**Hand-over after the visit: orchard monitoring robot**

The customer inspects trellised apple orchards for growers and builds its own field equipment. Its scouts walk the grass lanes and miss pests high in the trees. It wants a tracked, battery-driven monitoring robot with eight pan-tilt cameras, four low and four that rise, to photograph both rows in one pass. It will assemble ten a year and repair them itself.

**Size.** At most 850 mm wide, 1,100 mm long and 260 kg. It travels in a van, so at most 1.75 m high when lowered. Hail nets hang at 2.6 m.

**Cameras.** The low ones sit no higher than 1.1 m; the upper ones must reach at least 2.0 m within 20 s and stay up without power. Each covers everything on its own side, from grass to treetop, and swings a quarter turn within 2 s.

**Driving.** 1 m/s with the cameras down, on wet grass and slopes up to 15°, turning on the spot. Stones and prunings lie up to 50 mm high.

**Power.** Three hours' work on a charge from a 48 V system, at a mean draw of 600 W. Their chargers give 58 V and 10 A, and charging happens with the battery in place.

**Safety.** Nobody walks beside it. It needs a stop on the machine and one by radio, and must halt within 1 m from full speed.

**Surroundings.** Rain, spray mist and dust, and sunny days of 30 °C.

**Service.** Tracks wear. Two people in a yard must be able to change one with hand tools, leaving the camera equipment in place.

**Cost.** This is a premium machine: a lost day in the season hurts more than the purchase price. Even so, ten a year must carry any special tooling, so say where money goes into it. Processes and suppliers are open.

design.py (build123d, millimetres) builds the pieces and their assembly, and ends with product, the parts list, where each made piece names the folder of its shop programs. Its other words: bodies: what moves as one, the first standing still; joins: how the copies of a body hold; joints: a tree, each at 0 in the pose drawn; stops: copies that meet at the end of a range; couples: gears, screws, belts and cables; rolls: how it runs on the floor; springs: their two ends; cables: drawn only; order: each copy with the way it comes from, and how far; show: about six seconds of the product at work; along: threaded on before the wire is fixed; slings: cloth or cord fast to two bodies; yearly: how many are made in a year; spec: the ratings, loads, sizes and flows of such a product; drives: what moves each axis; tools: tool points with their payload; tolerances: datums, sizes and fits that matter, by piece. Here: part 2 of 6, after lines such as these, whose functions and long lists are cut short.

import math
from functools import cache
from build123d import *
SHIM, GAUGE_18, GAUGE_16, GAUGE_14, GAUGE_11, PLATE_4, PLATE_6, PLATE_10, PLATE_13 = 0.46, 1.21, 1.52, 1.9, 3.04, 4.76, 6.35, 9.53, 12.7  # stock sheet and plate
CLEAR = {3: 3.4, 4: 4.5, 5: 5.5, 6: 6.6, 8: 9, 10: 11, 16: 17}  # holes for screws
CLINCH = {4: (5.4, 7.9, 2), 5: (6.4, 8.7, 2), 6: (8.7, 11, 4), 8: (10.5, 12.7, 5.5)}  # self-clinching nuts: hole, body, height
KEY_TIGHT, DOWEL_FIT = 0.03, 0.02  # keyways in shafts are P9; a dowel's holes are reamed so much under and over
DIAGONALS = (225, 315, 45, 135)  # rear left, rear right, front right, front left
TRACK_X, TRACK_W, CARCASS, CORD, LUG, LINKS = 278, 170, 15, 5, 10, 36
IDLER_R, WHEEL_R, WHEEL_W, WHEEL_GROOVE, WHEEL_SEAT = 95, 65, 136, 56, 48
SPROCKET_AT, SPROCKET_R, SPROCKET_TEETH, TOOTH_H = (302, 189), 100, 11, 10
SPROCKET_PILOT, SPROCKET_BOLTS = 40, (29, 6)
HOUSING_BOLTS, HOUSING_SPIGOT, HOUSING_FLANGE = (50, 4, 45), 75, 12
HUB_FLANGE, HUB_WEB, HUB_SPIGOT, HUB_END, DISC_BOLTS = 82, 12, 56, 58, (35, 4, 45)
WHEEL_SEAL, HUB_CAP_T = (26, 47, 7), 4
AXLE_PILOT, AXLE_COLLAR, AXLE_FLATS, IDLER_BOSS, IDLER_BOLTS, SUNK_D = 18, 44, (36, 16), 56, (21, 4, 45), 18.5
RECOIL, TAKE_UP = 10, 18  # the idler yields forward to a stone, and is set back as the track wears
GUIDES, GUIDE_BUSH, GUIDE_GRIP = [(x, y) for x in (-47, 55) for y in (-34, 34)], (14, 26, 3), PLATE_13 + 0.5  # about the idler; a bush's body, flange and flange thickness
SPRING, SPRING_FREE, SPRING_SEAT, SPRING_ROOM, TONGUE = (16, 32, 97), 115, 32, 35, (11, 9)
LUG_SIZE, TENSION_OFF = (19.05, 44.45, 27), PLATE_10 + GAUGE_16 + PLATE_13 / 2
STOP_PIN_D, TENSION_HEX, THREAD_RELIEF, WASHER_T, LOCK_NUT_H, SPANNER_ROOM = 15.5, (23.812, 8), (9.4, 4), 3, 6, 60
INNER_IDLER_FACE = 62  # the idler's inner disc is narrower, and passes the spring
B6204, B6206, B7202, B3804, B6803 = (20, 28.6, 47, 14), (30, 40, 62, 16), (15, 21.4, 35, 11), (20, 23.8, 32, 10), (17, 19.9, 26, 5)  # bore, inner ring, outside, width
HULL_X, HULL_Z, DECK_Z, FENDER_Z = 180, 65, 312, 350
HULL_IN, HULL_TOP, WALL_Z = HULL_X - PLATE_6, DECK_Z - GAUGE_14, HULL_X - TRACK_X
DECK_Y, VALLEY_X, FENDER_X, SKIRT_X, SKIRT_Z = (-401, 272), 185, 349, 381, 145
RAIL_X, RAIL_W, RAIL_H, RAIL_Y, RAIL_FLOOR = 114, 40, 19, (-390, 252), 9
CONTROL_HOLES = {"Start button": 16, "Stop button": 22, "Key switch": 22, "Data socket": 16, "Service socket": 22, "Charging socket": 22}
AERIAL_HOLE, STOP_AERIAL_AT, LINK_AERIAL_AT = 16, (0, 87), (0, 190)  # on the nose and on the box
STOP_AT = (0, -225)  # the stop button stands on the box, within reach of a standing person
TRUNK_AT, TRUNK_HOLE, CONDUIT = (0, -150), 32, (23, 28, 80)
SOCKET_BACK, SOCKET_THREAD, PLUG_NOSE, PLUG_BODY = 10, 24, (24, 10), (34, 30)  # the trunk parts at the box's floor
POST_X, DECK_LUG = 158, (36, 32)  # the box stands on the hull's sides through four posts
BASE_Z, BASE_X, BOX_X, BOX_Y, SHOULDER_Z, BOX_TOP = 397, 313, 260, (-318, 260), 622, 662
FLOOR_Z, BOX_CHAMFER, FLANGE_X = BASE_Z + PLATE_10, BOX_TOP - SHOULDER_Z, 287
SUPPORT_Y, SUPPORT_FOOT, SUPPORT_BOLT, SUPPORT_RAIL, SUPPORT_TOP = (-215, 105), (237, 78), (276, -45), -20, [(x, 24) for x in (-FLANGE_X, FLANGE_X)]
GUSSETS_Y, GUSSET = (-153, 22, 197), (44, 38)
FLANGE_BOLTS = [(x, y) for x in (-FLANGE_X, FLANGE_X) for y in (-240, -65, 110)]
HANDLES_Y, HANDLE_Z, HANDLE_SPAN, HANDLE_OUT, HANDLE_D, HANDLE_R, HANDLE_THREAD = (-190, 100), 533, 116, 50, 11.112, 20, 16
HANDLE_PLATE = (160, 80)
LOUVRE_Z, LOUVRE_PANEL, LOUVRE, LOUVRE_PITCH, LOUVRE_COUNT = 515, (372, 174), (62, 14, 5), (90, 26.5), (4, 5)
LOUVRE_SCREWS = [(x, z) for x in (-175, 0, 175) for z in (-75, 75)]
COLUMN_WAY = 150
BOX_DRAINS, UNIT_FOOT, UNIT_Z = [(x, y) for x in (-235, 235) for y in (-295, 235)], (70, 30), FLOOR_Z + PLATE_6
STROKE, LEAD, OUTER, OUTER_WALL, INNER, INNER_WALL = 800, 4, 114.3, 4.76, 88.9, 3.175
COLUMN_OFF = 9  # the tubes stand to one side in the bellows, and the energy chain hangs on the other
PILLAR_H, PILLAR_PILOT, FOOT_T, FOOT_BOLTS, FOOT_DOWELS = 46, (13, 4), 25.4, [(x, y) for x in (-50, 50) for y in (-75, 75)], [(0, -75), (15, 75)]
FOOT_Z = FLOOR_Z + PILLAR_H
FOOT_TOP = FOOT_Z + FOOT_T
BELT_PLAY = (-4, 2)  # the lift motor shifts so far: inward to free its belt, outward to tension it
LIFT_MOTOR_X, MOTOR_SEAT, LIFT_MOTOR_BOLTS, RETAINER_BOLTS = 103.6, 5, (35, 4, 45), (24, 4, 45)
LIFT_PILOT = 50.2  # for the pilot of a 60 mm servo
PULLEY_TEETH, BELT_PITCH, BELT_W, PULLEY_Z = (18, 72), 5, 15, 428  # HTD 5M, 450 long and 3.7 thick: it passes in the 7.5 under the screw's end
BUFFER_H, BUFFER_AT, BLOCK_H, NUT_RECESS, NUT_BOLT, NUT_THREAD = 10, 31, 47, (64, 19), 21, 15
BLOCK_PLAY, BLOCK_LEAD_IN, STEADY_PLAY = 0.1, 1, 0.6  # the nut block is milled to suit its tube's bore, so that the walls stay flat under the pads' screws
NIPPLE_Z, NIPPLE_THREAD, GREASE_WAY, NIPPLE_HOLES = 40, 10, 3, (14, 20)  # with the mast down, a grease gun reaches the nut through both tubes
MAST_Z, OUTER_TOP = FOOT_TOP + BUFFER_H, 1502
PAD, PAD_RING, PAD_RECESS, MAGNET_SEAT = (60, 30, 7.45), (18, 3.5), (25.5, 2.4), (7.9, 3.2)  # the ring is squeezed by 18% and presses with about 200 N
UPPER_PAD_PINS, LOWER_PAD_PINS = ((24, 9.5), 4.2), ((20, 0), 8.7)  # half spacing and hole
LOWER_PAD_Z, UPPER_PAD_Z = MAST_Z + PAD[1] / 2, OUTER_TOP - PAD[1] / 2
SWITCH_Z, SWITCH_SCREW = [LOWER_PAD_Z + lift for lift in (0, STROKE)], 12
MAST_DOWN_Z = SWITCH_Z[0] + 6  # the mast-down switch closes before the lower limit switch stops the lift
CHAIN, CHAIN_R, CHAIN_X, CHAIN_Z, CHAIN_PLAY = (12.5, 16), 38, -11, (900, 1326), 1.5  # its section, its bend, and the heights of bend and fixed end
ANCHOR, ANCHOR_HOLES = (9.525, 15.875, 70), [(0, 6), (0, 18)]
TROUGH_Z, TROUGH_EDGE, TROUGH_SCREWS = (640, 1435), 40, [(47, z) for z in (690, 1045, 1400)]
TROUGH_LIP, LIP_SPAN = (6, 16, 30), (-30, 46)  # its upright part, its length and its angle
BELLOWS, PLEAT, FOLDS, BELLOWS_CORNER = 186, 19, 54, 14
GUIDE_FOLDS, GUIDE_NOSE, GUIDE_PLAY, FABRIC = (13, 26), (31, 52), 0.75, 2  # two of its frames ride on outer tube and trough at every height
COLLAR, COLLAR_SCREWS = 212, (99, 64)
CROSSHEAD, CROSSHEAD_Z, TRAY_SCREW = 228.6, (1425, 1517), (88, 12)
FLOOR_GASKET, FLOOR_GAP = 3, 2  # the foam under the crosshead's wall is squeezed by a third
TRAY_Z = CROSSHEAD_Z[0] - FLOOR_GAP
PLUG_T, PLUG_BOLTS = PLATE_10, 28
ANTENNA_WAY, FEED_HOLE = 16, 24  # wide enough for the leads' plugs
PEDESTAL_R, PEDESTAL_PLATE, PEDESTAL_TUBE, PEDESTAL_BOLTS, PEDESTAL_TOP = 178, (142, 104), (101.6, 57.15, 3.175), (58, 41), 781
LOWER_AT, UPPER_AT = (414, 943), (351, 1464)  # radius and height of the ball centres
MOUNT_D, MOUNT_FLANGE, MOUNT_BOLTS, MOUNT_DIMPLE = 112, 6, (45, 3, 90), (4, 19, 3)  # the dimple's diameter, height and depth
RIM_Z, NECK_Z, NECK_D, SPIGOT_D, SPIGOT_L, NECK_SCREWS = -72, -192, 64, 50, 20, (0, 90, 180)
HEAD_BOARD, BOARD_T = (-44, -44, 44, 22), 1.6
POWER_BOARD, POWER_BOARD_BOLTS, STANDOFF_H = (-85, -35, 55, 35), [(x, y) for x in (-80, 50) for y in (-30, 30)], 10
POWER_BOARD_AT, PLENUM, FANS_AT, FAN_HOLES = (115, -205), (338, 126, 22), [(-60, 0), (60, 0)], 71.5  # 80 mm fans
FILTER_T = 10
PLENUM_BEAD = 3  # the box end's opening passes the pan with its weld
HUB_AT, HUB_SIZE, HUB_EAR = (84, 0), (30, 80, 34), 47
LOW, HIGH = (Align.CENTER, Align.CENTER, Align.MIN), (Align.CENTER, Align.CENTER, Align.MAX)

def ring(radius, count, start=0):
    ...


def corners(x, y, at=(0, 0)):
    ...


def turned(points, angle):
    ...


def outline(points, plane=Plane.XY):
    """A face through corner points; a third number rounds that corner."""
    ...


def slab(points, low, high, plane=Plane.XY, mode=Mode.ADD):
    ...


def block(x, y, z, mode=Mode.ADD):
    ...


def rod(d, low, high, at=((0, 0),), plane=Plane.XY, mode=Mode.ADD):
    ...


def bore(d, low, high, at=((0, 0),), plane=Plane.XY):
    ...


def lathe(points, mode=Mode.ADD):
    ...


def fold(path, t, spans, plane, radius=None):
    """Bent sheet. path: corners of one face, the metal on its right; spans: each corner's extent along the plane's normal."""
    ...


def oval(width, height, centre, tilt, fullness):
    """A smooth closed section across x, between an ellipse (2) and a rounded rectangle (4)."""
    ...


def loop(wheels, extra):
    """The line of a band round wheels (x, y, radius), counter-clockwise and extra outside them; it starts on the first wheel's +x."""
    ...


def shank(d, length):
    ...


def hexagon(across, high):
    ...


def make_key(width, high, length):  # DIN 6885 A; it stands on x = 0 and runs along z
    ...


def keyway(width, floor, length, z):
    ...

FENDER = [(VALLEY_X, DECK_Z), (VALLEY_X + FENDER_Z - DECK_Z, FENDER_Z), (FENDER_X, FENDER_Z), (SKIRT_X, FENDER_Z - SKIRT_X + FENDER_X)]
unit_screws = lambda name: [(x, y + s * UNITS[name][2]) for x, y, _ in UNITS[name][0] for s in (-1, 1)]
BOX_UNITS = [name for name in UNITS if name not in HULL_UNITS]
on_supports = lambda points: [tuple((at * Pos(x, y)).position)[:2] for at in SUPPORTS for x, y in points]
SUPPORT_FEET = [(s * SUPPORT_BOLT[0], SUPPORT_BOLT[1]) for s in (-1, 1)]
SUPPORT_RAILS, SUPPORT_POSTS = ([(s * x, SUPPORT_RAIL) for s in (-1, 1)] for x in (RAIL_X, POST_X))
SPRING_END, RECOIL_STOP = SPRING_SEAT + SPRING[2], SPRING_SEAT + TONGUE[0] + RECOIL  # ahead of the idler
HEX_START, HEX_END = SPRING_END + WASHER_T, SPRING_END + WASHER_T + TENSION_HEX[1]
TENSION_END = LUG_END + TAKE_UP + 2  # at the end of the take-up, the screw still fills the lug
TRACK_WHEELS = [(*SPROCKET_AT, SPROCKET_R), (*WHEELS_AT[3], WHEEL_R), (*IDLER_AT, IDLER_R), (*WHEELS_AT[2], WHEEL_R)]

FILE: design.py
@cache
def make_track():  # cords and cores are left inside the rubber
    cords, edge = loop(TRACK_WHEELS, CORD), TRACK_W / 2
    with BuildPart() as bar:  # x outward from the cords, y along the track; a pad with cut corners stands on its middle
        top = CARCASS - CORD
        slab([(top - 2, -16), (top + LUG, -12), (top + LUG, 12), (top - 2, 16)], -25, 25)
        slab([(-4, -25), (4, -25), (17, -12), (17, 12), (4, 25), (-4, 25), (-17, 12), (-17, -12)], 0, top + LUG, Plane.YZ, Mode.INTERSECT)
        slab([(top - 2, -9), (top + 6, -5), (top + 6, 5), (top - 2, 9)], -edge + 4, edge - 4)
    with BuildPart() as cleat:
        slab([(top - 6, -8), (top + 6, -4), (top + 6, 4), (top - 6, 8)], -16, 16)
    with BuildPart() as horn:
        slab([(-CORD + 4, -15), (-CORD - 18, -6), (-CORD - 18, 6), (-CORD + 4, 15)], -6, 6)
    with BuildPart() as pocket:
        slab([(-CORD - 4, -17), (TOOTH_H - CORD + 1.5, -10), (TOOTH_H - CORD + 1.5, 10), (-CORD - 4, 17)], -11, 11)

    def along(share):
        way = cords.tangent_at(share % 1)
        return Plane(cords.position_at(share % 1), (way.Y, -way.X, 0), (0, 0, 1)).location

    cores, gaps = [along((k + 0.5) / LINKS) for k in range(LINKS)], [along(k / LINKS) for k in range(LINKS)]
    with BuildPart() as track:
        extrude(Face(loop(TRACK_WHEELS, CARCASS), [loop(TRACK_WHEELS, 0)]), amount=edge, both=True)
        add([bar.part.moved(at) for at in cores] + [horn.part.moved(at * Pos(0, 0, s * 18)) for at in cores for s in (-1, 1)]
            + [cleat.part.moved(at * Pos(0, 0, s * 58) * Rot(-s * 45, 0, 0)) for at in gaps for s in (-1, 1)])
        add([pocket.part.moved(at) for at in gaps], mode=Mode.SUBTRACT)
        block((-600, 600), (-5, 0), (-edge, edge), Mode.SUBTRACT)  # lugs flatten where they meet the ground
    return track.part


FRAME_FACE = WALL_Z + PLATE_10
SLIDE_BACK, SLIDE_FACE = FRAME_FACE + GAUGE_16, FRAME_FACE + GAUGE_16 + PLATE_13
HUB_SHOULDER, CLIP_Z, STUD_END = WHEEL_SEAT - B6204[3], WHEEL_SEAT + 0.2, WALL_Z - PLATE_6 - 26
FLATS_Z = FRAME_FACE + 4


def wheel_profile(radius, face=WHEEL_W / 2):
    """One of a wheel's two dished discs, which straddle the track's guide horns."""
    groove, hole = WHEEL_GROOVE / 2, HUB_SPIGOT / 2 + 0.1
    return [(hole, groove, 0.8), (radius, groove, 2), (radius, face, 2), (radius - 10, face), (radius - 16, WHEEL_SEAT), (hole, WHEEL_SEAT)]


def hub_profile():
    """Alike at both ends; the seats are R7, and still tight at 70 C."""
    groove, seat = WHEEL_GROOVE / 2, B6204[2] / 2 - 0.018
    half = [(26, groove - HUB_WEB), (HUB_FLANGE / 2, groove - HUB_WEB), (HUB_FLANGE / 2, groove, 0.5), (HUB_SPIGOT / 2, groove), (HUB_SPIGOT / 2, HUB_END, 1), (seat, HUB_END, 1), (seat, HUB_SHOULDER), (20, HUB_SHOULDER)]
    return [*half, *[(p[0], -p[1], *p[2:]) for p in half[::-1]]]


def axle_profile(root, collar, seat):
    """From its root: pilot, collar, the seal's land, and the journal with its circlip groove."""
    journal, land, shield, end = B6204[0] / 2 - 0.01, WHEEL_SEAL[0] / 2, -HUB_END - 1.5, CLIP_Z + 4.3
    return [*root, (AXLE_PILOT / 2, seat - 9, 0.5), (AXLE_PILOT / 2, seat), (collar / 2, seat, 1), (collar / 2, shield, 1), (land, shield), (land, -WHEEL_SEAT, 0.8), (journal, -WHEEL_SEAT),
            (journal, CLIP_Z), (9.5, CLIP_Z), (9.5, CLIP_Z + 1.3), (journal, CLIP_Z + 1.3), (journal, end, 0.8), (0, end)]


DRIVE_SEAT = B6206[2] / 2 - 0.015  # N7
OUTER_BEARING_Z, INNER_BEARING_Z, SHAFT_END, DRIVE_KEY = -47, -102, -172, (8, 7, 50, -140)
PROFILES = {
    "Road wheel": wheel_profile(WHEEL_R),
    "Idler wheel": wheel_profile(IDLER_R),
    "Inner idler wheel": wheel_profile(IDLER_R, INNER_IDLER_FACE),
    "Tension screw": [(0, RECOIL_STOP), (STOP_PIN_D / 2, RECOIL_STOP, 1), (STOP_PIN_D / 2, HEX_START), (0.6 * TENSION_HEX[0], HEX_START), (0.6 * TENSION_HEX[0], HEX_END), (THREAD_RELIEF[0] / 2, HEX_END),
                      (THREAD_RELIEF[0] / 2, HEX_END + THREAD_RELIEF[1]), (6, HEX_END + THREAD_RELIEF[1]), (6, TENSION_END, 1), (0, TENSION_END)],
    "Wheel hub": hub_profile(),
    "Wheel axle": axle_profile([(0, STUD_END), (8, STUD_END, 1.5), (8, FRAME_FACE - 9)], AXLE_COLLAR, FRAME_FACE),
    "Idler axle": axle_profile([(0, SLIDE_FACE - 9)], IDLER_BOSS, SLIDE_FACE),
    "Guide bush": [(CLEAR[8] / 2, 0), (GUIDE_BUSH[0] / 2, 0, 0.3), (GUIDE_BUSH[0] / 2, GUIDE_GRIP), (GUIDE_BUSH[1] / 2, GUIDE_GRIP, 0.5), (GUIDE_BUSH[1] / 2, GUIDE_GRIP + GUIDE_BUSH[2], 0.5),
                   (CLEAR[8] / 2, GUIDE_GRIP + GUIDE_BUSH[2])],
    "Bearing housing": [(DRIVE_SEAT, WALL_Z - 9, 0.8), (HOUSING_SPIGOT / 2, WALL_Z - 9, 1), (HOUSING_SPIGOT / 2, WALL_Z), (60, WALL_Z, 1), (60, WALL_Z + HOUSING_FLANGE, 1), (39, WALL_Z + HOUSING_FLANGE), (39, -22, 1),
                        (DRIVE_SEAT, -22, 1), (DRIVE_SEAT, OUTER_BEARING_Z), (28, OUTER_BEARING_Z), (28, INNER_BEARING_Z + B6206[3]), (DRIVE_SEAT, INNER_BEARING_Z + B6206[3])],
    "Sprocket shaft": [(0, SHAFT_END), (12.49, SHAFT_END, 1), (12.49, INNER_BEARING_Z - 6), (15.005, INNER_BEARING_Z - 6, 1), (15.005, INNER_BEARING_Z - 1.6), (14.3, INNER_BEARING_Z - 1.6), (14.3, INNER_BEARING_Z),
                       (15.005, INNER_BEARING_Z), (15.005, OUTER_BEARING_Z + B6206[3]), (17.5, OUTER_BEARING_Z + B6206[3], 1), (17.5, -20), (37.5, -20, 1), (37.5, -PLATE_13 / 2, 0.5),
                       (SPROCKET_PILOT / 2 - 0.15, -PLATE_13 / 2), (SPROCKET_PILOT / 2 - 0.15, 6, 1), (0, 6)],
    "Support post": [(CLEAR[8] / 2, 0), (9.3, 0, 0.5), (9.3, RAIL_H, 0.5), (CLEAR[8] / 2, RAIL_H)],
    "Foot pillar": [(CLEAR[8] / 2, 0), (9.3, 0, 0.5), (9.3, PILLAR_H, 0.3), (PILLAR_PILOT[0] / 2 - 0.05, PILLAR_H), (PILLAR_PILOT[0] / 2 - 0.05, PILLAR_H + PILLAR_PILOT[1], 0.5), (CLEAR[8] / 2, PILLAR_H + PILLAR_PILOT[1])],
}


@cache
def make_turned(name):
    with BuildPart() as piece:
        lathe(PROFILES[name])
    return piece.part


def wheel_disc(name):
    with BuildPart() as disc:
        lathe(PROFILES[name])
        bore(CLEAR[6], 0, WHEEL_SEAT, ring(*DISC_BOLTS))
    return disc.part


@cache
def make_road_wheel():
    return wheel_disc("Road wheel")


@cache
def make_idler_wheel():
    return wheel_disc("Idler wheel")


@cache
def make_inner_idler_wheel():
    return wheel_disc("Inner idler wheel")


@cache
def make_wheel_hub():
    with BuildPart() as hub:
        lathe(PROFILES["Wheel hub"])
        bore(6, -WHEEL_GROOVE / 2, WHEEL_GROOVE / 2, ring(*DISC_BOLTS))
    return hub.part


@cache
def make_wheel_axle():  # a spanner holds it by the flats, between track frame and wheel
    across, wide = AXLE_FLATS
    with BuildPart() as stub:
        lathe(PROFILES["Wheel axle"])
        with Locations((0, 0, FLATS_Z)), PolarLocations(across / 2 + 5, 2):
            Box(10, AXLE_COLLAR, wide, align=LOW, mode=Mode.SUBTRACT)
    return stub.part


@cache
def make_idler_axle():
    with BuildPart() as stub:
        lathe(PROFILES["Idler axle"])
        bore(8, SLIDE_FACE, -HUB_END, ring(*IDLER_BOLTS))
    return stub.part


@cache
def make_idler_slide():  # it runs greased on four bushes; its tongue centres the spring and meets the tension screw at the end of the recoil
    (rear, _), (front, row), rim, notch = GUIDES[0], GUIDES[-1], 17, SPRING_ROOM / 2
    half = [(SPRING_SEAT + TONGUE[0], TONGUE[1] / 2), (SPRING_SEAT, TONGUE[1] / 2), (SPRING_SEAT, notch), (front + TAKE_UP + rim, notch, 12), (front + TAKE_UP + rim, row + rim, 12), (rear - RECOIL - rim, row + rim, rim)]
    with BuildPart() as slide:
        with BuildSketch():
            add(outline([*half, *[(p[0], -p[1], *p[2:]) for p in half[::-1]]]))
            with Locations(*[(x + (TAKE_UP - RECOIL) / 2, y) for x, y in GUIDES]):
                SlotCenterToCenter(TAKE_UP + RECOIL + 1, GUIDE_BUSH[0] + 0.5, mode=Mode.SUBTRACT)
        extrude(amount=PLATE_13)
        bore(AXLE_PILOT + 0.3, 0, PLATE_13)
        with Locations(Plane.XY.reverse()), Locations(*ring(*IDLER_BOLTS)):
            CounterSinkHole(CLEAR[8] / 2, SUNK_D / 2, counter_sink_angle=90)
    return slide.part


@cache
def make_wear_plate():  # the slide runs on it, and not on the frame's paint; the four bushes clamp it
    (rear, _), (front, row), rim, notch = GUIDES[0], GUIDES[-1], 16, SPRING_ROOM / 2
    half = [(SPRING_SEAT - TAKE_UP - 2, notch), (front + TAKE_UP + rim, notch, 6), (front + TAKE_UP + rim, row + rim, 6), (rear - rim, row + rim, rim)]
    with BuildPart() as plate:
        slab([*half, *[(p[0], -p[1], *p[2:]) for p in half[::-1]]], 0, GAUGE_16)
        bore(CLEAR[8], 0, GAUGE_16, GUIDES)
    return plate.part


@cache
def make_tension_screw():  # its pin guides the spring and stops the recoil; seat and stop move together, so the recoil stays the same as the track wears
    with BuildPart() as screw:
        lathe(PROFILES["Tension screw"])
        slab(ring(TENSION_HEX[0] / math.sqrt(3), 6), RECOIL_STOP, TENSION_END, mode=Mode.INTERSECT)
    return screw.part


def make_guide_bush():
    return make_turned("Guide bush")


@cache
def make_bearing_housing():
    with BuildPart() as housing:
        lathe(PROFILES["Bearing housing"])
        bore(CLEAR[8], WALL_Z, WALL_Z + HOUSING_FLANGE, ring(*HOUSING_BOLTS))
    return housing.part


@cache
def make_sprocket_shaft():
    with BuildPart() as shaft:
        lathe(PROFILES["Sprocket shaft"])
        bore(8, -20, 0, ring(*SPROCKET_BOLTS))
        keyway(DRIVE_KEY[0], 8.5, *DRIVE_KEY[2:])
    return shaft.part


@cache
def make_sprocket():
    with BuildPart() as sprocket:
        with BuildSketch():
            Circle(SPROCKET_R)
            with PolarLocations(0, SPROCKET_TEETH):
                add(outline([(SPROCKET_R - 3, -13), (SPROCKET_R + TOOTH_H, -6, 3), (SPROCKET_R + TOOTH_H, 6, 3), (SPROCKET_R - 3, 13)]))
        extrude(amount=PLATE_13 / 2, both=True)
        bore(SPROCKET_PILOT, -PLATE_13, PLATE_13)
        bore(CLEAR[8], -PLATE_13, PLATE_13, ring(*SPROCKET_BOLTS))
        bore(36, -PLATE_13, PLATE_13, ring(64, 6, 30))
    return sprocket.part


GEAR_FACE = WALL_Z - PLATE_6


@cache
def make_gearmotor():  # right-angle reducer with an 80 mm servo and brake behind it
    with BuildPart() as motor:
        block((-55, 48), (-48, 48), (GEAR_FACE - 92, GEAR_FACE))
        chamfer(motor.edges().filter_by(Axis.Z), 6)
        middle = Plane((0, 0, GEAR_FACE - 48), (0, 1, 0), (-1, 0, 0))
        rod(76, 55, 85, plane=middle)
        slab([(*p, 10) for p in ring(40 * math.sqrt(2), 4, 45)], 85, 245, middle)
        rod(70, 245, 272, plane=middle)
        bore(HOUSING_SPIGOT + 0.1, GEAR_FACE - 4, GEAR_FACE)
        bore(40.2, GEAR_FACE - 92, GEAR_FACE)
        bore(46.2, GEAR_FACE - 60.1, GEAR_FACE - 35.9)
        bore(8, GEAR_FACE - 18, GEAR_FACE, ring(*HOUSING_BOLTS))
    return motor.part


@cache
def make_gearmotor_output():
    with BuildPart() as output:
        rod(40, GEAR_FACE - 92, GEAR_FACE - 5)
        rod(46, GEAR_FACE - 60, GEAR_FACE - 36)
        bore(25, GEAR_FACE - 92, GEAR_FACE)
        block((0, 15.8), (-4, 4), (GEAR_FACE - 92, GEAR_FACE), Mode.SUBTRACT)
    return output.part


@cache
def make_tension_lug():  # welded into the end of the track frame's window
    with BuildPart() as lug:
        Box(*LUG_SIZE, align=LOW)
        bore(12, -LUG_SIZE[0], LUG_SIZE[0], [(0, TENSION_OFF)], Plane.YZ)
    return lug.part


# ---------------------------------------------------------------- equipment box
PEDESTAL_HOLES = [p for a in DIAGONALS for p in turned(corners(*PEDESTAL_BOLTS, (PEDESTAL_R, 0)), a)]
COLLAR_HOLES = [p for a in (0, 90, 180, 270) for p in turned([(COLLAR_SCREWS[0], s * COLLAR_SCREWS[1]) for s in (-1, 1)], a)]
HANDLE_HOLES = [(y + s * HANDLE_SPAN / 2, HANDLE_Z) for y in HANDLES_Y for s in (-1, 1)]
POWER_BOARD_HOLES = [(POWER_BOARD_AT[0] + x, POWER_BOARD_AT[1] + y) for x, y in POWER_BOARD_BOLTS]
FOOT_HOLES = turned([(x, y - COLUMN_OFF) for x, y in FOOT_BOLTS], 45)


@cache
def make_box_support():  # a cross member that sits on two posts, both rails and both fenders
    t, (foot_x, foot_l), rail, neck = GAUGE_11, SUPPORT_FOOT, DECK_Z + RAIL_H, FENDER_Z + 12
    with BuildPart() as support:
        fold([(0, neck), (0, BASE_Z), (42, BASE_Z)], t, (-BASE_X, BASE_X), Plane.YZ)
        for span in ((-BASE_X, -foot_x), (foot_x, BASE_X)):
            fold([(-foot_l, FENDER_Z + t), (0, FENDER_Z + t), (0, neck)], t, span, Plane.YZ)
        fold([(-36, rail + t), (0, rail + t), (0, rail + 9)], t, (-POST_X - 14, POST_X + 14), Plane.YZ)
        slab([(-VALLEY_X - 10, rail + 9), (VALLEY_X + 10, rail + 9), (FENDER[1][0], neck), (-FENDER[1][0], neck)], -t, 0, Plane.XZ)
        bore(CLEAR[8], rail, FENDER_Z + t, SUPPORT_FEET + SUPPORT_RAILS + SUPPORT_POSTS)
        bore(CLINCH[8][0], BASE_Z - t, BASE_Z, SUPPORT_TOP)
        bore(CLEAR[10], BASE_Z - t, BASE_Z, [(-FOOT_HOLES[-1][0], SUPPORT_Y[1] - FOOT_HOLES[-1][1])])  # room for the tip of the column's front bolt
    return support.part


def make_support_post():
    return make_turned("Support post")


@cache
def make_base_plate():
    with BuildPart() as plate:
        slab([(-BASE_X, BOX_Y[0], 4), (BASE_X, BOX_Y[0], 4), (BASE_X, BOX_Y[1], 4), (-BASE_X, BOX_Y[1], 4)], BASE_Z, FLOOR_Z)
        bore(TRUNK_HOLE + 0.3, BASE_Z, FLOOR_Z, [TRUNK_AT])
        bore(12, BASE_Z, FLOOR_Z, BOX_DRAINS)
        bore(8, BASE_Z, FLOOR_Z, FLANGE_BOLTS + FOOT_HOLES)
        bore(CLEAR[8], BASE_Z, FLOOR_Z, on_supports(SUPPORT_TOP))
        bore(4, BASE_Z, FLOOR_Z, [p for name in BOX_UNITS for p in unit_screws(name)])
        bore(3, BASE_Z, FLOOR_Z, POWER_BOARD_HOLES)
    return plate.part


def top_openings(low, high):
    slab([(*p, 8) for p in ring(COLUMN_WAY / math.sqrt(2), 4)], low, high, mode=Mode.SUBTRACT)
    bore(35, low, high, ring(PEDESTAL_R, 4, 45))


@cache
def make_box_hood():
    half = [(BOX_X - BOX_CHAMFER, BOX_TOP), (BOX_X, SHOULDER_Z), (BOX_X, FLOOR_Z + GAUGE_11), (BASE_X, FLOOR_Z + GAUGE_11)]
    full, short = (-BOX_Y[1], -BOX_Y[0]), (-BOX_Y[1] + BOX_CHAMFER + 2.2, -BOX_Y[0] - BOX_CHAMFER - 2.2)
    with BuildPart() as hood:
        fold([*[(-x, z) for x, z in half[::-1]], *half], GAUGE_11, [full] * 3 + [short] * 2 + [full] * 3, Plane.XZ)
        top_openings(BOX_TOP - GAUGE_11, BOX_TOP)
        bore(CLEAR[8], BOX_TOP - GAUGE_11, BOX_TOP, PEDESTAL_HOLES)
        bore(CLEAR[5], BOX_TOP - GAUGE_11, BOX_TOP, turned(COLLAR_HOLES, 45))
        bore(CLEAR[8], FLOOR_Z, FLOOR_Z + GAUGE_11, FLANGE_BOLTS)
        bore(17, FLOOR_Z, FLOOR_Z + GAUGE_11, on_supports(SUPPORT_TOP))  # round the heads of the base bolts
        bore(AERIAL_HOLE + 0.3, BOX_TOP - GAUGE_11, BOX_TOP, [LINK_AERIAL_AT])
        bore(CONTROL_HOLES["Stop button"] + 0.3, BOX_TOP - GAUGE_11, BOX_TOP, [STOP_AT])
        bore(CLEAR[6], -BOX_X, BOX_X, HANDLE_HOLES, Plane.YZ)
    return hood.part


@cache
def make_box_end():  # its outer face is y = 0
    x = BOX_X - GAUGE_11
    wide, high = (size / 2 + PLENUM_BEAD for size in PLENUM[:2])
    with BuildPart() as end:
        fold([(0, FLOOR_Z), (0, SHOULDER_Z - 8)], GAUGE_11, (-x, x), Plane.YZ)
        fold([(0, SHOULDER_Z - 8), (0, SHOULDER_Z), (BOX_CHAMFER, BOX_TOP)], GAUGE_11, [(-w, w) for w in (x, x - 3.1, x - BOX_CHAMFER - 1.3)], Plane.YZ)
        slab([(x, LOUVRE_Z + z, 5) for x, z in ((-wide, -high), (wide, -high), (wide, high), (-wide, high))], -GAUGE_11, 0, Plane.XZ, Mode.SUBTRACT)
        bore(CLINCH[5][0], -GAUGE_11, 0, [(x, LOUVRE_Z + z) for x, z in LOUVRE_SCREWS], Plane.XZ)
    return end.part


@cache
def make_top_doubler():  # welded under the hood; it takes the threads of pedestals and collar
    with BuildPart() as doubler:
        slab([(*p, 10) for a in DIAGONALS for p in turned([(112, -62), (250, -54), (250, 54), (112, 62)], a)], -PLATE_10, 0)
        top_openings(-PLATE_10, 0)
        bore(8, -PLATE_10, 0, PEDESTAL_HOLES)
        bore(5, -PLATE_10, 0, turned(COLLAR_HOLES, 45))
    return doubler.part


@cache
def make_gusset():
    with BuildPart() as gusset:
        slab([(4, 0), (GUSSET[0], 0), (GUSSET[0], 2), (2, GUSSET[1]), (0, GUSSET[1]), (0, 4)], 0, GAUGE_11)
    return gusset.part


LOUVRES = [((i - (LOUVRE_COUNT[0] - 1) / 2) * LOUVRE_PITCH[0], (j - (LOUVRE_COUNT[1] - 1) / 2) * LOUVRE_PITCH[1]) for i in range(LOUVRE_COUNT[0]) for j in range(LOUVRE_COUNT[1])]


@cache
def make_louvre_panel():
    (length, width, high), t = LOUVRE, GAUGE_16
    with BuildPart() as hood:  # open toward -y, falling to the other three sides
        slab([(-width / 2, 0), (width / 2, 0), (-width / 2, high)], -length / 2, length / 2, Plane.YZ)
        slab([(-length / 2, 0), (length / 2, 0), (length / 2 - high, high), (high - length / 2, high)], -width, width, Plane.XZ, Mode.INTERSECT)
    with BuildPart() as panel:
        Box(*LOUVRE_PANEL, t, align=LOW)
        add([hood.part.moved(Pos(x, y, t)) for x, y in LOUVRES])
        add([hood.part.moved(Pos(x, y, 0)) for x, y in LOUVRES], mode=Mode.SUBTRACT)
        bore(CLEAR[5], 0, t, LOUVRE_SCREWS)
    return panel.part


@cache
def make_handle():
    x = HANDLE_SPAN / 2
    with BuildPart() as handle:
        with BuildLine(Plane.XZ) as bow:
            FilletPolyline((-x, 0), (-x, HANDLE_OUT), (x, HANDLE_OUT), (x, 0), radius=HANDLE_R)
        with BuildSketch():
            with Locations((-x, 0)):
                Circle(HANDLE_D / 2)
        sweep(path=bow.line)
        bore(6, 0, HANDLE_THREAD, [(-x, 0), (x, 0)])
    return handle.part


@cache
def make_handle_plate():  # welded inside the wall, it spreads a handle's moment
    with BuildPart() as plate:
        with BuildSketch():
            RectangleRounded(*HANDLE_PLATE, 12)
        extrude(amount=PLATE_6)
        bore(CLEAR[6], 0, PLATE_6, [(-HANDLE_SPAN / 2, 0), (HANDLE_SPAN / 2, 0)])
    return plate.part


FAN_SCREWS = [p for at in FANS_AT for p in corners(FAN_HOLES / 2, FAN_HOLES / 2, at)]


@cache
def make_fan_bracket():  # a pan, welded shut on the back of each louvre panel, for the fans or the outlet filters; what rains in runs out by the lowest louvres
    x, y, deep, corner = PLENUM[0] / 2, PLENUM[1] / 2, PLENUM[2], 2 * GAUGE_16 + 0.3
    with BuildPart() as pan:
        for half, span, plane in ((x, y, Plane.XZ), (y, x, Plane.YZ)):
            fold([(half, deep), (half, 0), (-half, 0), (-half, deep)], GAUGE_16, (corner - span, span - corner), plane)
        bore(76, 0, GAUGE_16, FANS_AT)
        bore(CLINCH[4][0], 0, GAUGE_16, FAN_SCREWS)
    return pan.part


@cache
def make_fan():
    with BuildPart() as fan:
        Box(80, 80, 25, align=LOW)
        fillet(fan.edges().filter_by(Axis.Z), 4)
        bore(76, 0, 25)
        rod(32, 0, 22)
        with PolarLocations(27, 4, 45):
            Box(26, 3, 3, align=LOW)
        with Locations((0, 0, 13)), PolarLocations(25, 7):
            Box(22, 20, 1.2, rotation=(35, 0, 0))
        bore(CLEAR[4], 0, 25, corners(FAN_HOLES / 2, FAN_HOLES / 2))
    return fan.part


@cache
def make_outlet_filter():  # a mat in a frame, with an 80 mm fan's holes
    with BuildPart() as cassette:
        Box(80, 80, FILTER_T, align=LOW)
        fillet(cassette.edges().filter_by(Axis.Z), 4)
        bore(76, 0, 3)
        bore(76, FILTER_T - 3, FILTER_T)
        bore(CLEAR[4], 0, FILTER_T, corners(FAN_HOLES / 2, FAN_HOLES / 2))
    return cassette.part


@cache
def make_grommet(hole, grip, inside):
    r, lip = hole / 2, 1 + hole / 16
    with BuildPart() as grommet:
        lathe([(inside / 2, lip), (r + lip, lip, lip / 3), (r + lip, 0), (r, 0), (r, -grip), (r + 0.7 * lip, -grip), (r, -grip - lip), (inside / 2, -grip - lip)])
    return grommet.part


@cache
def make_trunk_socket():  # its flange seals under the box's floor, and its back grips the conduit
    r, nose, grip = TRUNK_HOLE / 2, PLUG_NOSE[0] / 2, CONDUIT[1] / 2
    with BuildPart() as body:
        lathe([(0, -SOCKET_BACK), (grip, -SOCKET_BACK), (grip, -30, 1), (grip + 4, -30), (grip + 4, -4), (r + 5, -4), (r + 5, 0), (r, 0), (r, SOCKET_THREAD, 1), (nose, SOCKET_THREAD),
               (nose, SOCKET_THREAD - PLUG_NOSE[1]), (0, SOCKET_THREAD - PLUG_NOSE[1])])
    return body.part


@cache
def make_trunk_plug():  # reached through the rear louvre's opening
    with BuildPart() as plug:
        lathe([(0, -PLUG_NOSE[1]), (PLUG_NOSE[0] / 2, -PLUG_NOSE[1], 1), (PLUG_NOSE[0] / 2, 0), (PLUG_BODY[0] / 2, 0), (PLUG_BODY[0] / 2, PLUG_BODY[1], 3), (0, PLUG_BODY[1])])
    return plug.part


@cache
def make_box_drain():  # screwed in from below, it ends just under the floor's face
    with BuildPart() as drain:
        hexagon(17, 7)
        lathe([*shank(12, 9), (0, 0)])
        bore(6, -9, 4)
        bore(3, -10, 10, [(0, 3)], Plane.XZ)
    return drain.part


@cache
def make_unit_foot():  # one under each ear keeps a unit off the box's floor
    with BuildPart() as foot:
        with BuildSketch():
            RectangleRounded(*UNIT_FOOT, 4)
        extrude(amount=PLATE_6)
        bore(CLEAR[4], 0, PLATE_6)
    return foot.part


@cache
def make_standoff():  # M3, male and female
    with BuildPart() as standoff:
        slab(ring(3.17, 6), 0, STANDOFF_H)
        rod(3, -6, 0)
        bore(3, STANDOFF_H - 7, STANDOFF_H)
    return standoff.part


@cache
def make_power_board():
    with BuildPart() as board:
        block(POWER_BOARD[::2], POWER_BOARD[1::2], (0, BOARD_T))
        bore(3.2, 0, BOARD_T, POWER_BOARD_BOLTS)
    return board.part


# ---------------------------------------------------------------- lift column, all but bellows, collar and crosshead
FACES = [Plane((0, 0, 0), (-y, x, 0), (x, y, 0)) for x, y in ring(1, 4)]  # across, up, outward on each side of the column
PULLEY_R = [teeth * BELT_PITCH / math.pi / 2 - 0.57 for teeth in PULLEY_TEETH]
LIFT_MOTOR_HOLES = [(LIFT_MOTOR_X + x, y) for x, y in ring(*LIFT_MOTOR_BOLTS)]
NUT_HOLES, BUFFER_HOLES, NUT_Z = ring(NUT_BOLT, 2, 90), corners(BUFFER_AT, BUFFER_AT), MAST_Z + NUT_RECESS[1]  # the nut's screws pass between the retainer's
RETAINER_Z = FOOT_TOP + 0.2  # the screw's bearings stand proud of the foot, so that the retainer clamps them
BEARINGS_Z, NUT_TOP, LIFT_KEY_Z = RETAINER_Z - 2 * B7202[3], NUT_Z + 45, PULLEY_Z + 11
FOOT_OUTLINE = [(-68, -88, 6), (68, -88, 6), (LIFT_MOTOR_X + 34, -36, 6), (LIFT_MOTOR_X + 34, 36, 6), (68, 88, 6), (-68, 88, 6)]
FOOT_STEP, STOP_T, SWITCH_SCREWS = 69, 6, [(s * SWITCH_SCREW, z) for z in SWITCH_Z for s in (-1, 1)]
MAST_DOWN_SCREWS = [(s * SWITCH_SCREW, MAST_DOWN_Z) for s in (-1, 1)]
SCREW_ENDS = (PULLEY_Z - 14, NUT_TOP + STROKE + STOP_T)
UPPER_PAD_HOLES, LOWER_PAD_HOLES = corners(*UPPER_PAD_PINS[0]), corners(*LOWER_PAD_PINS[0])[::2]
BLOCK_SCREWS = [(x, LOWER_PAD_Z - MAST_Z) for x, _ in LOWER_PAD_HOLES]
INNER_BORE = INNER - 2 * INNER_WALL
BLOCK_W, PLUG_Z, STEADY_Z = INNER_BORE - BLOCK_PLAY, CROSSHEAD_Z[1] - PLUG_T, SCREW_ENDS[1] + PLATE_4
CHAIN_Y = OUTER / 2 + CHAIN_PLAY + CHAIN[1] / 2


def square(side, radius):
    return [(*p, radius) for p in ring(side / math.sqrt(2), 4, 45)]


def tube(width, depth, wall, length, radius):
    with BuildSketch() as section:
        RectangleRounded(width, depth, radius)
        Rectangle(width - 2 * wall, depth - 2 * wall, mode=Mode.SUBTRACT)
    extrude(section.sketch, amount=length)


def motor_slots(width, points):
    with BuildSketch() as slots:
        with Locations(*[(x + sum(BELT_PLAY) / 2, y) for x, y in points]):
            SlotCenterToCenter(BELT_PLAY[1] - BELT_PLAY[0], width)
    return slots.sketch


@cache
def make_foot_plate():
    with BuildPart() as foot:
        slab(FOOT_OUTLINE, 0, FOOT_T)
        block((FOOT_STEP, 200), (-100, 100), (MOTOR_SEAT, FOOT_T), Mode.SUBTRACT)
        bore(B7202[2], BEARINGS_Z - FOOT_Z, FOOT_T)
        bore(30, 0, FOOT_T)
        extrude(motor_slots(LIFT_PILOT, [(LIFT_MOTOR_X, 0)]), amount=FOOT_T, mode=Mode.SUBTRACT)
        extrude(motor_slots(CLEAR[5], LIFT_MOTOR_HOLES), amount=FOOT_T, mode=Mode.SUBTRACT)
        bore(CLEAR[8], 0, FOOT_T, FOOT_BOLTS)
        bore(4, FOOT_T - 10, FOOT_T, ring(*RETAINER_BOLTS))
        bore(PILLAR_PILOT[0], 0, PILLAR_PILOT[1] + 0.5, FOOT_BOLTS)
        bore(6, 0, FOOT_T, BUFFER_HOLES)
        bore(6 - DOWEL_FIT, 0, FOOT_T, FOOT_DOWELS)
    return foot.part


def make_foot_pillar():
    return make_turned("Foot pillar")


@cache
def make_motor_nut_plate():  # under the foot, so that one key from above frees the motor and tensions the belt
    with BuildPart() as plate:
        slab(square(64, 6), 0, PLATE_4)
        bore(50, 0, PLATE_4)
        bore(5, 0, PLATE_4, ring(*LIFT_MOTOR_BOLTS))
    return plate.part


@cache
def make_bearing_retainer():
    with BuildPart() as retainer:
        slab(square(46, 6), 0, GAUGE_11)
        bore(30, 0, GAUGE_11)
        bore(CLEAR[4], 0, GAUGE_11, ring(*RETAINER_BOLTS))
    return retainer.part


@cache
def make_column_flange():
    with BuildPart() as flange:
        slab([(-68, -88, 6), (68, -88, 6), (68, 88, 6), (-68, 88, 6)], 0, PLATE_10)
        slab(square(OUTER + 0.4, 3), 0, PLATE_10, mode=Mode.SUBTRACT)  # a welding fit; OUTER and INNER are set to the tubes as delivered
        bore(CLEAR[8], 0, PLATE_10, FOOT_BOLTS)
        bore(6 + DOWEL_FIT, 0, PLATE_10, FOOT_DOWELS)  # reamed with the foot, once the lowered nut has centred the tubes on the screw
    return flange.part


@cache
def make_outer_tube():
    with BuildPart() as outer:
        tube(OUTER, OUTER, OUTER_WALL, OUTER_TOP - FOOT_TOP, 3)
        for face in FACES:
            bore(4, 0, OUTER, [(x, UPPER_PAD_Z - FOOT_TOP + z) for x, z in UPPER_PAD_HOLES], face)
        bore(3, 0, OUTER, [(x, z - FOOT_TOP) for x, z in SWITCH_SCREWS], FACES[2])
        bore(3, 0, OUTER, [(x, z - FOOT_TOP) for x, z in MAST_DOWN_SCREWS], FACES[3])
        bore(NIPPLE_HOLES[1], 0, OUTER, [(0, BUFFER_H + NIPPLE_Z)], FACES[1])
        bore(4, -OUTER, OUTER, [(y, z - FOOT_TOP) for y, z in TROUGH_SCREWS], Plane.YZ)
    return outer.part

@cache
def make_inner_tube():
    with BuildPart() as inner:
        tube(INNER, INNER, INNER_WALL, PLUG_Z - MAST_Z, 3)
        for face in FACES:
            bore(CLEAR[5], 0, INNER, BLOCK_SCREWS, face)
        bore(NIPPLE_HOLES[0], 0, INNER, [(0, NIPPLE_Z)], FACES[1])
    return inner.part


@cache
def make_nut_block():  # the nut's flange is sunk into it, so that the lower pads come right down to the foot
    with BuildPart() as nut_block:
        slab(square(BLOCK_W, 4), 0, BLOCK_H)
        chamfer(nut_block.faces().sort_by(Axis.Z)[-1].edges(), BLOCK_LEAD_IN)
        bore(30.2, 0, BLOCK_H)
        bore(NUT_RECESS[0], 0, NUT_RECESS[1])
        bore(5, 0, NUT_RECESS[1] + NUT_THREAD, NUT_HOLES)
        for face in FACES:
            bore(5, BLOCK_W / 2 - 13, BLOCK_W, BLOCK_SCREWS, face)
        bore(6, BLOCK_W / 2 - NIPPLE_THREAD, BLOCK_W, [(0, NIPPLE_Z)], FACES[1])
        bore(GREASE_WAY, 0, BLOCK_W, [(0, NIPPLE_Z)], FACES[1])
    return nut_block.part


def guide_pad(holes, d):
    """It floats on screw heads or screw tips, well under its face; z = 0 is its back, with the recess for a spring ring."""
    Box(*PAD, align=LOW)
    bore(d, 0, PAD[2], holes)
    bore(PAD_RECESS[0], 0, PAD_RECESS[1])


@cache
def make_lower_pad():
    with BuildPart() as pad:
        guide_pad(LOWER_PAD_HOLES, LOWER_PAD_PINS[1])
        bore(MAGNET_SEAT[0], 0, PAD_RECESS[1] + MAGNET_SEAT[1])  # for the switches' magnets
    return pad.part


@cache
def make_upper_pad():
    with BuildPart() as pad:
        guide_pad(UPPER_PAD_HOLES, UPPER_PAD_PINS[1])
    return pad.part


@cache
def make_pad_shim():  # behind the two fixed pads of each level; a thicker or thinner one centres the inner tube
    with BuildPart() as shim:
        with BuildSketch():
            RectangleRounded(*PAD[:2], 2)
        extrude(amount=SHIM)
        bore(UPPER_PAD_PINS[1], 0, SHIM, UPPER_PAD_HOLES)
        bore(LOWER_PAD_PINS[1], 0, SHIM, LOWER_PAD_HOLES)
    return shim.part


@cache
def make_stop_washer():  # backs the upper buffer
    with BuildPart() as washer:
        rod(32, 0, PLATE_4)
        bore(CLEAR[8], 0, PLATE_4)
    return washer.part


@cache
def make_screw_steady():  # the screw's tip turns in it, and the inner tube slides over it: the screw whirls at 3,000 rpm, and runs at 750
    with BuildPart() as steady:
        rod(INNER_BORE - STEADY_PLAY, 0, PLATE_13)
        bore(GUIDE_BUSH[0] + 0.25, 0, PLATE_13)
    return steady.part


@cache
def make_top_plug():  # caps the inner tube; its ear carries the chain's anchor, and the antenna's lead leaves by its slot
    half, ear = INNER / 2, CHAIN_Y + CHAIN[1] / 2 + CHAIN_PLAY
    with BuildPart() as plug:
        slab([(-half, -half, 3), (half, -half, 3), (half, half, 3), (-PAD[0] / 2 - 2, half), (-PAD[0] / 2 - 2, ear), (-half, ear)], 0, PLUG_T)
        bore(6, 0, PLUG_T, corners(PLUG_BOLTS, PLUG_BOLTS, (0, COLUMN_OFF)))
        bore(28, 0, PLUG_T, [(0, COLUMN_OFF)])
        block((0, INNER), (COLUMN_OFF - ANTENNA_WAY / 2, COLUMN_OFF + ANTENNA_WAY / 2), (0, PLUG_T), Mode.SUBTRACT)
    return plug.part


@cache
def make_chain_anchor():  # welded on the outer tube and under the top plug's ear; its origin lies on the chain's centre line
    x, y = -CHAIN[0] / 2, OUTER / 2 - CHAIN_Y
    with BuildPart() as anchor:
        block((x - ANCHOR[0], x), (y, y + ANCHOR[1]), (0, ANCHOR[2]))
        bore(3, x - ANCHOR[0], x, ANCHOR_HOLES, Plane.YZ)
    return anchor.part


@cache
def make_chain_end():  # the end bracket of the energy chain
    x, y = CHAIN[0] / 2, CHAIN[1] / 2
    with BuildPart() as bracket:
        block((-x, x), (-y, y), (-12, 24))
        block((2 - x, x - 2), (2.5 - y, y - 2.5), (-12, 0), Mode.SUBTRACT)
        block((2 - x, x), (2.5 - y, y - 2.5), (0, 24), Mode.SUBTRACT)
        bore(CLEAR[3], -x, 0, ANCHOR_HOLES, Plane.YZ)
    return bracket.part


TROUGH_Y = 2 * CHAIN_Y - OUTER / 2 + GAUGE_18


@cache
def make_chain_trough():  # it guides the chain's loop on the outer tube, and keeps the bellows off it
    x, knee, length, lean = OUTER / 2 + GAUGE_18, TROUGH_Z[1] + TROUGH_LIP[0], TROUGH_LIP[1], math.radians(TROUGH_LIP[2])
    with BuildPart() as trough:
        fold([(-x, TROUGH_EDGE), (-x, TROUGH_Y), (x, TROUGH_Y), (x, TROUGH_EDGE)], GAUGE_18, TROUGH_Z, Plane.XY)
        fold([(TROUGH_Y - length * math.sin(lean), knee + length * math.cos(lean)), (TROUGH_Y, knee), (TROUGH_Y, TROUGH_Z[1])], GAUGE_18, LIP_SPAN, Plane.YZ)  # the lip leads the folds over the top edge
        bore(CLEAR[4], -x, x, TROUGH_SCREWS, Plane.YZ)
    return trough.part


@cache
def make_lead_screw():  # Tr 20 x 4 with machined ends
    with BuildPart() as screw:
        lathe([(0, SCREW_ENDS[0]), (5, SCREW_ENDS[0], 1), (5, PULLEY_Z + 1), (6, PULLEY_Z + 1), (6, BEARINGS_Z + 1), (7.5, BEARINGS_Z + 1, 0.5), (7.5, RETAINER_Z), (10, RETAINER_Z), (10, SCREW_ENDS[1], 1), (0, SCREW_ENDS[1])])
        bore(8, SCREW_ENDS[1] - 20, SCREW_ENDS[1])
        keyway(4, 3.5, 16, LIFT_KEY_Z)
    return screw.part


@cache
def make_lead_nut():
    with BuildPart() as nut:
        rod(52, NUT_Z - 10, NUT_Z)
        block((-16, 16), (-26, 26), (NUT_Z - 10, NUT_Z), Mode.INTERSECT)
        rod(30, NUT_Z, NUT_TOP)
        bore(20, NUT_Z - 10, NUT_TOP)
        bore(CLEAR[5], NUT_Z - 10, NUT_Z, NUT_HOLES)
        bore(GREASE_WAY, 0, 30, [(0, MAST_Z + NIPPLE_Z)], FACES[1])
    return nut.part


@cache
def make_grease_nipple():  # DIN 71412 A, M6
    with BuildPart() as nipple:
        hexagon(7, 3)
        lathe([*shank(6, 5.5), (2.4, 3), (2.4, 6), (3.25, 7), (3.25, 8), (2, 10), (0, 10)])
    return nipple.part


@cache
def make_buffer():  # rubber, on an M6 stud
    with BuildPart() as buffer:
        lathe([(0, -12), (3, -12, 0.6), (3, 0), (10, 0), (10, BUFFER_H, 2), (0, BUFFER_H)])
    return buffer.part


@cache
def make_pulley(size):
    """HTD 5M pulleys on keys: the small one flanged, with a set screw."""
    radius, top, hub = PULLEY_R[size], BELT_W + 2, BEARINGS_Z - PULLEY_Z
    with BuildPart() as pulley:
        rod(2 * radius, 0, top)
        bore(3, 0, top, ring(radius - 0.6, PULLEY_TEETH[size]))
        if size:
            rod(21, top, hub)
        else:
            rod(33, -1, 0)
            rod(33, top, top + 1)
            rod(24, top + 1, top + 9)
            bore(4, 0, 20, [(0, top + 5)], FACES[2])
        bore((14, 12)[size], -1, hub)
        block((0, (9.3, 7.8)[size]), ((-2.5, 2.5), (-2, 2))[size], (-1, hub), Mode.SUBTRACT)
    return pulley.part


@cache
def make_belt():  # without its teeth
    pulleys = [(LIFT_MOTOR_X, 0, PULLEY_R[0]), (0, 0, PULLEY_R[1])]
    with BuildPart() as belt:
        extrude(Face(loop(pulleys, 1.7), [loop(pulleys, 0)]), amount=BELT_W, dir=(0, 0, 1))
    return belt.part


@cache
def make_lift_motor():  # 60 mm flange, 50 mm pilot, 70 mm bolt circle
    with BuildPart() as motor:
        slab(square(60, 5), 0, 105)
        bore(11, 7, 135, ring(*LIFT_MOTOR_BOLTS))
        bore(14, 7, 135, ring(41, 4, 45))
        rod(54, 105, 130)
        rod(49.96, -3, 0)
        bore(CLEAR[5], 0, 7, ring(*LIFT_MOTOR_BOLTS))
        bore(14.2, -3, 20)
    return motor.part


@cache
def make_lift_motor_shaft():
    with BuildPart() as shaft:
        rod(14, -30, 19.9)
        add(make_key(5, 5, 20).moved(Pos(4, 0, -17)))
    return shaft.part


@cache
def make_limit_switch():
    with BuildPart() as switch:
        Box(2 * SWITCH_SCREW + 8, 14, 3, align=LOW)
        Box(16, 14, 6, align=LOW)
        bore(CLEAR[3], 0, 3, [(-SWITCH_SCREW, 0), (SWITCH_SCREW, 0)])
    return switch.part


@cache
def make_collar():  # the bellows' lower frame; the bellows breathes through it into the box
    with BuildPart() as collar:
        slab(square(COLLAR, 22), 0, PLATE_6)
        slab(square(COLUMN_WAY, 8), 0, PLATE_6, mode=Mode.SUBTRACT)
        bore(CLEAR[5], 0, PLATE_6, COLLAR_HOLES)
    return collar.part


@cache
def make_bellows():
    height = TRAY_Z - GAUGE_14 - BOX_TOP - PLATE_6
    step = (height - 2) / (2 * FOLDS)

    def pleated(inset):
        rims = []
        for k in range(-1, 2 * FOLDS + 2):
            stiffener = k == 2 * round(0.66 * FOLDS)
            half = BELLOWS / 2 - inset - (PLEAT if k % 2 and 0 < k < 2 * FOLDS else 0) + 2 * stiffener
            cut = BELLOWS_CORNER if half > BELLOWS / 2 - PLEAT else 4
            z = min(max(1 + k * step, 0), height)
            rims.append(Wire.make_polygon([(*p, z) for a in (0, 90, 180, 270) for p in turned([(half, cut - half), (half, half - cut)], a)]))
        return Solid.make_loft(rims, ruled=True)

    way, side, (near, far) = BELLOWS / 2 - PLEAT - FABRIC, OUTER / 2 + GUIDE_PLAY, GUIDE_NOSE
    with BuildPart() as frame:  # its noses pass between the column's screws, switches and leads
        rim = BELLOWS / 2 - FABRIC + 0.3
        slab([p for a in (0, 90, 180, 270) for p in turned([(rim, BELLOWS_CORNER - rim), (rim, rim - BELLOWS_CORNER)], a)], -0.5, 0.5)
        back, front = TROUGH_Y + GUIDE_PLAY - COLUMN_OFF, -side - COLUMN_OFF
        half = [(near, -way), (near, front), (far, front), (far, -way), (way, -way), (way, -far - COLUMN_OFF), (side, -far - COLUMN_OFF), (side, -near - COLUMN_OFF), (way, -near - COLUMN_OFF),
                (way, way), (far, way), (far, back), (near, back), (near, way)]
        slab([(s * x, y) for s in (1, -1) for x, y in half[::s]], -0.5, 0.5, mode=Mode.SUBTRACT)
    with BuildPart() as bellows:
        add(pleated(0))
        add(pleated(FABRIC), mode=Mode.SUBTRACT)
        add([frame.part.moved(Pos(0, 0, 1 + 2 * k * step)) for k in GUIDE_FOLDS])
    return bellows.part


TRAY_X = CROSSHEAD / 2 - PLATE_6 - GAUGE_16 - 0.2
TRAY_HOLES = [(s * TRAY_SCREW[0], TRAY_SCREW[1]) for s in (-1, 1)]


@cache
def make_tray():  # its rims hold the floor under the crosshead
    inside = TRAY_X - 2 * GAUGE_11 - 1
    with BuildPart() as tray:
        Box(2 * inside - 8, 2 * inside - 8, GAUGE_11, align=LOW)
        for face in FACES:
            fold([(TRAY_X, 24), (TRAY_X, 0), (inside - 4, 0)], GAUGE_11, (4 - inside, inside - 4), Plane((0, 0, 0), face.z_dir, -face.x_dir))
            bore(CLINCH[4][0], inside, TRAY_X, [(x, z + FLOOR_GAP) for x, z in TRAY_HOLES], face)
        slab(square(COLUMN_WAY, 8), 0, GAUGE_11, mode=Mode.SUBTRACT)
    return tray.part


@cache
def make_crosshead_floor():  # the bellows' upper frame; welded under the tray, it shuts the crosshead right into its corners
    with BuildPart() as floor:
        slab(square(CROSSHEAD - 1, 2), 0, GAUGE_14)
        slab(square(COLUMN_WAY, 8), 0, GAUGE_14, mode=Mode.SUBTRACT)
    return floor.part


@cache
def make_crosshead_gasket():
    with BuildPart() as gasket:
        slab(square(CROSSHEAD - 1, 2), 0, FLOOR_GASKET)
        slab(square(2 * TRAY_X + 1, 2), 0, FLOOR_GASKET, mode=Mode.SUBTRACT)
    return gasket.part


@cache
def make_tray_shim():  # its gauge is picked to suit the crosshead as extruded and welded
    with BuildPart() as shim:
        with BuildSketch():
            RectangleRounded(2 * TRAY_SCREW[0] + 12, 11, 2)
        extrude(amount=GAUGE_16)
        bore(CLEAR[5], 0, GAUGE_16, [(x, 0) for x, _ in TRAY_HOLES])
    return shim.part


@cache
def make_crosshead():
    axis = UPPER_AT[1] - CROSSHEAD_Z[0]
    with BuildPart() as crosshead:
        tube(CROSSHEAD, CROSSHEAD, PLATE_6, CROSSHEAD_Z[1] - CROSSHEAD_Z[0], 2)
        for face in FACES:
            bore(FEED_HOLE, 0, CROSSHEAD, [(0, axis)], face)
            bore(6, 0, CROSSHEAD, [(x, axis + y) for x, y in ring(*MOUNT_BOLTS)], face)
            bore(CLEAR[4], 0, CROSSHEAD, TRAY_HOLES, face)
    return crosshead.part


HUB_HOLES = [(HUB_AT[0], HUB_AT[1] + s * HUB_EAR) for s in (-1, 1)]


@cache
def make_crosshead_lid():
    with BuildPart() as lid:
        slab(square(CROSSHEAD, 2), 0, PLATE_6)
        bore(CLEAR[6], 0, PLATE_6, corners(PLUG_BOLTS, PLUG_BOLTS))
        bore(12.5, 0, PLATE_6)
        bore(4, 0, PLATE_6, HUB_HOLES)
    return lid.part


@cache
def make_antenna():
    with BuildPart() as antenna:
        lathe([(0, -15), (6, -15, 1), (6, 0), (24, 0), (24, 10), (19, 21, 2), (0, 21)])
    return antenna.part


# ---------------------------------------------------------------- pedestals, elbows and mounts
def pedestal_plate(hole, t):
    x, y = PEDESTAL_PLATE[0] / 2, PEDESTAL_PLATE[1] / 2
    with BuildPart() as plate:
        slab([(-x, -y, 6), (x, -y, 6), (x, y, 6), (-x, y, 6)], 0, t)
        bore(hole, 0, t, corners(*PEDESTAL_BOLTS))
        bore(35, 0, t)
    return plate.part


@cache
def make_pedestal_foot():
    return pedestal_plate(CLEAR[8], PLATE_6)


@cache
def make_pedestal_top():
    return pedestal_plate(8, PLATE_10)


PEDESTAL_H = PEDESTAL_TOP - BOX_TOP - PLATE_6 - PLATE_10


@cache
def make_pedestal_tube():
    with BuildPart() as post:
        tube(*PEDESTAL_TUBE, PEDESTAL_H, 3)
    return post.part


ELBOW_NECK = (LOWER_AT[0] + NECK_Z - PEDESTAL_R, LOWER_AT[1] - PEDESTAL_TOP)
ELBOW = [(-44, 4, 48, 4, 62, 4), (-41, 38, 42, 38, 59, 3.8), (-39, 74, 37, 72, 57, 3.4), (-38, 112, 32, 102, 57, 3), (-37, 152, 30, 119, 58, 2.6),
         (-26, 182, 31, 127, 60, 2.3), (3, 193, 34, 130.5, 61, 2.1), (40, 193, 40, 131, 62, 2)]  # x and z of the back, x and z of the front, width, fullness


def elbow_body(wall):
    """A smooth loft through the rows; with a wall, the room inside it."""
    rows = [[2 * a - b for a, b in zip(*ELBOW[:2])], *ELBOW, [2 * b - a for a, b in zip(*ELBOW[-2:])]]
    between = lambda a, b, c, d, t: b + t / 2 * (c - a + t * (2 * a - 5 * b + 4 * c - d + t * (3 * (b - c) + d - a)))
    sections = []
    for row in [[between(*column, t / 3) for column in zip(*rows[k:k + 4])] for k in range(len(ELBOW) - 1) for t in range(3)] + [ELBOW[-1]]:
        past = Vector(row[0] == ELBOW[-1][0], 0, -(row[1] == ELBOW[0][1])) * bool(wall)
        back, front = Vector(row[0], 0, row[1]) + past, Vector(row[2], 0, row[3]) + past
        sections.append(oval(row[4] - 2 * wall, (front - back).length - 2 * wall, (back + front) / 2, (front - back).normalized(), row[5]))
    return Solid.make_loft(sections)


NECK_PLANES = [Plane((0, 0, 0), (0, 0, 1), (x, y, 0)) for x, y in (turned([(1, 0)], a)[0] for a in NECK_SCREWS)]  # x along the pan axis, z outward
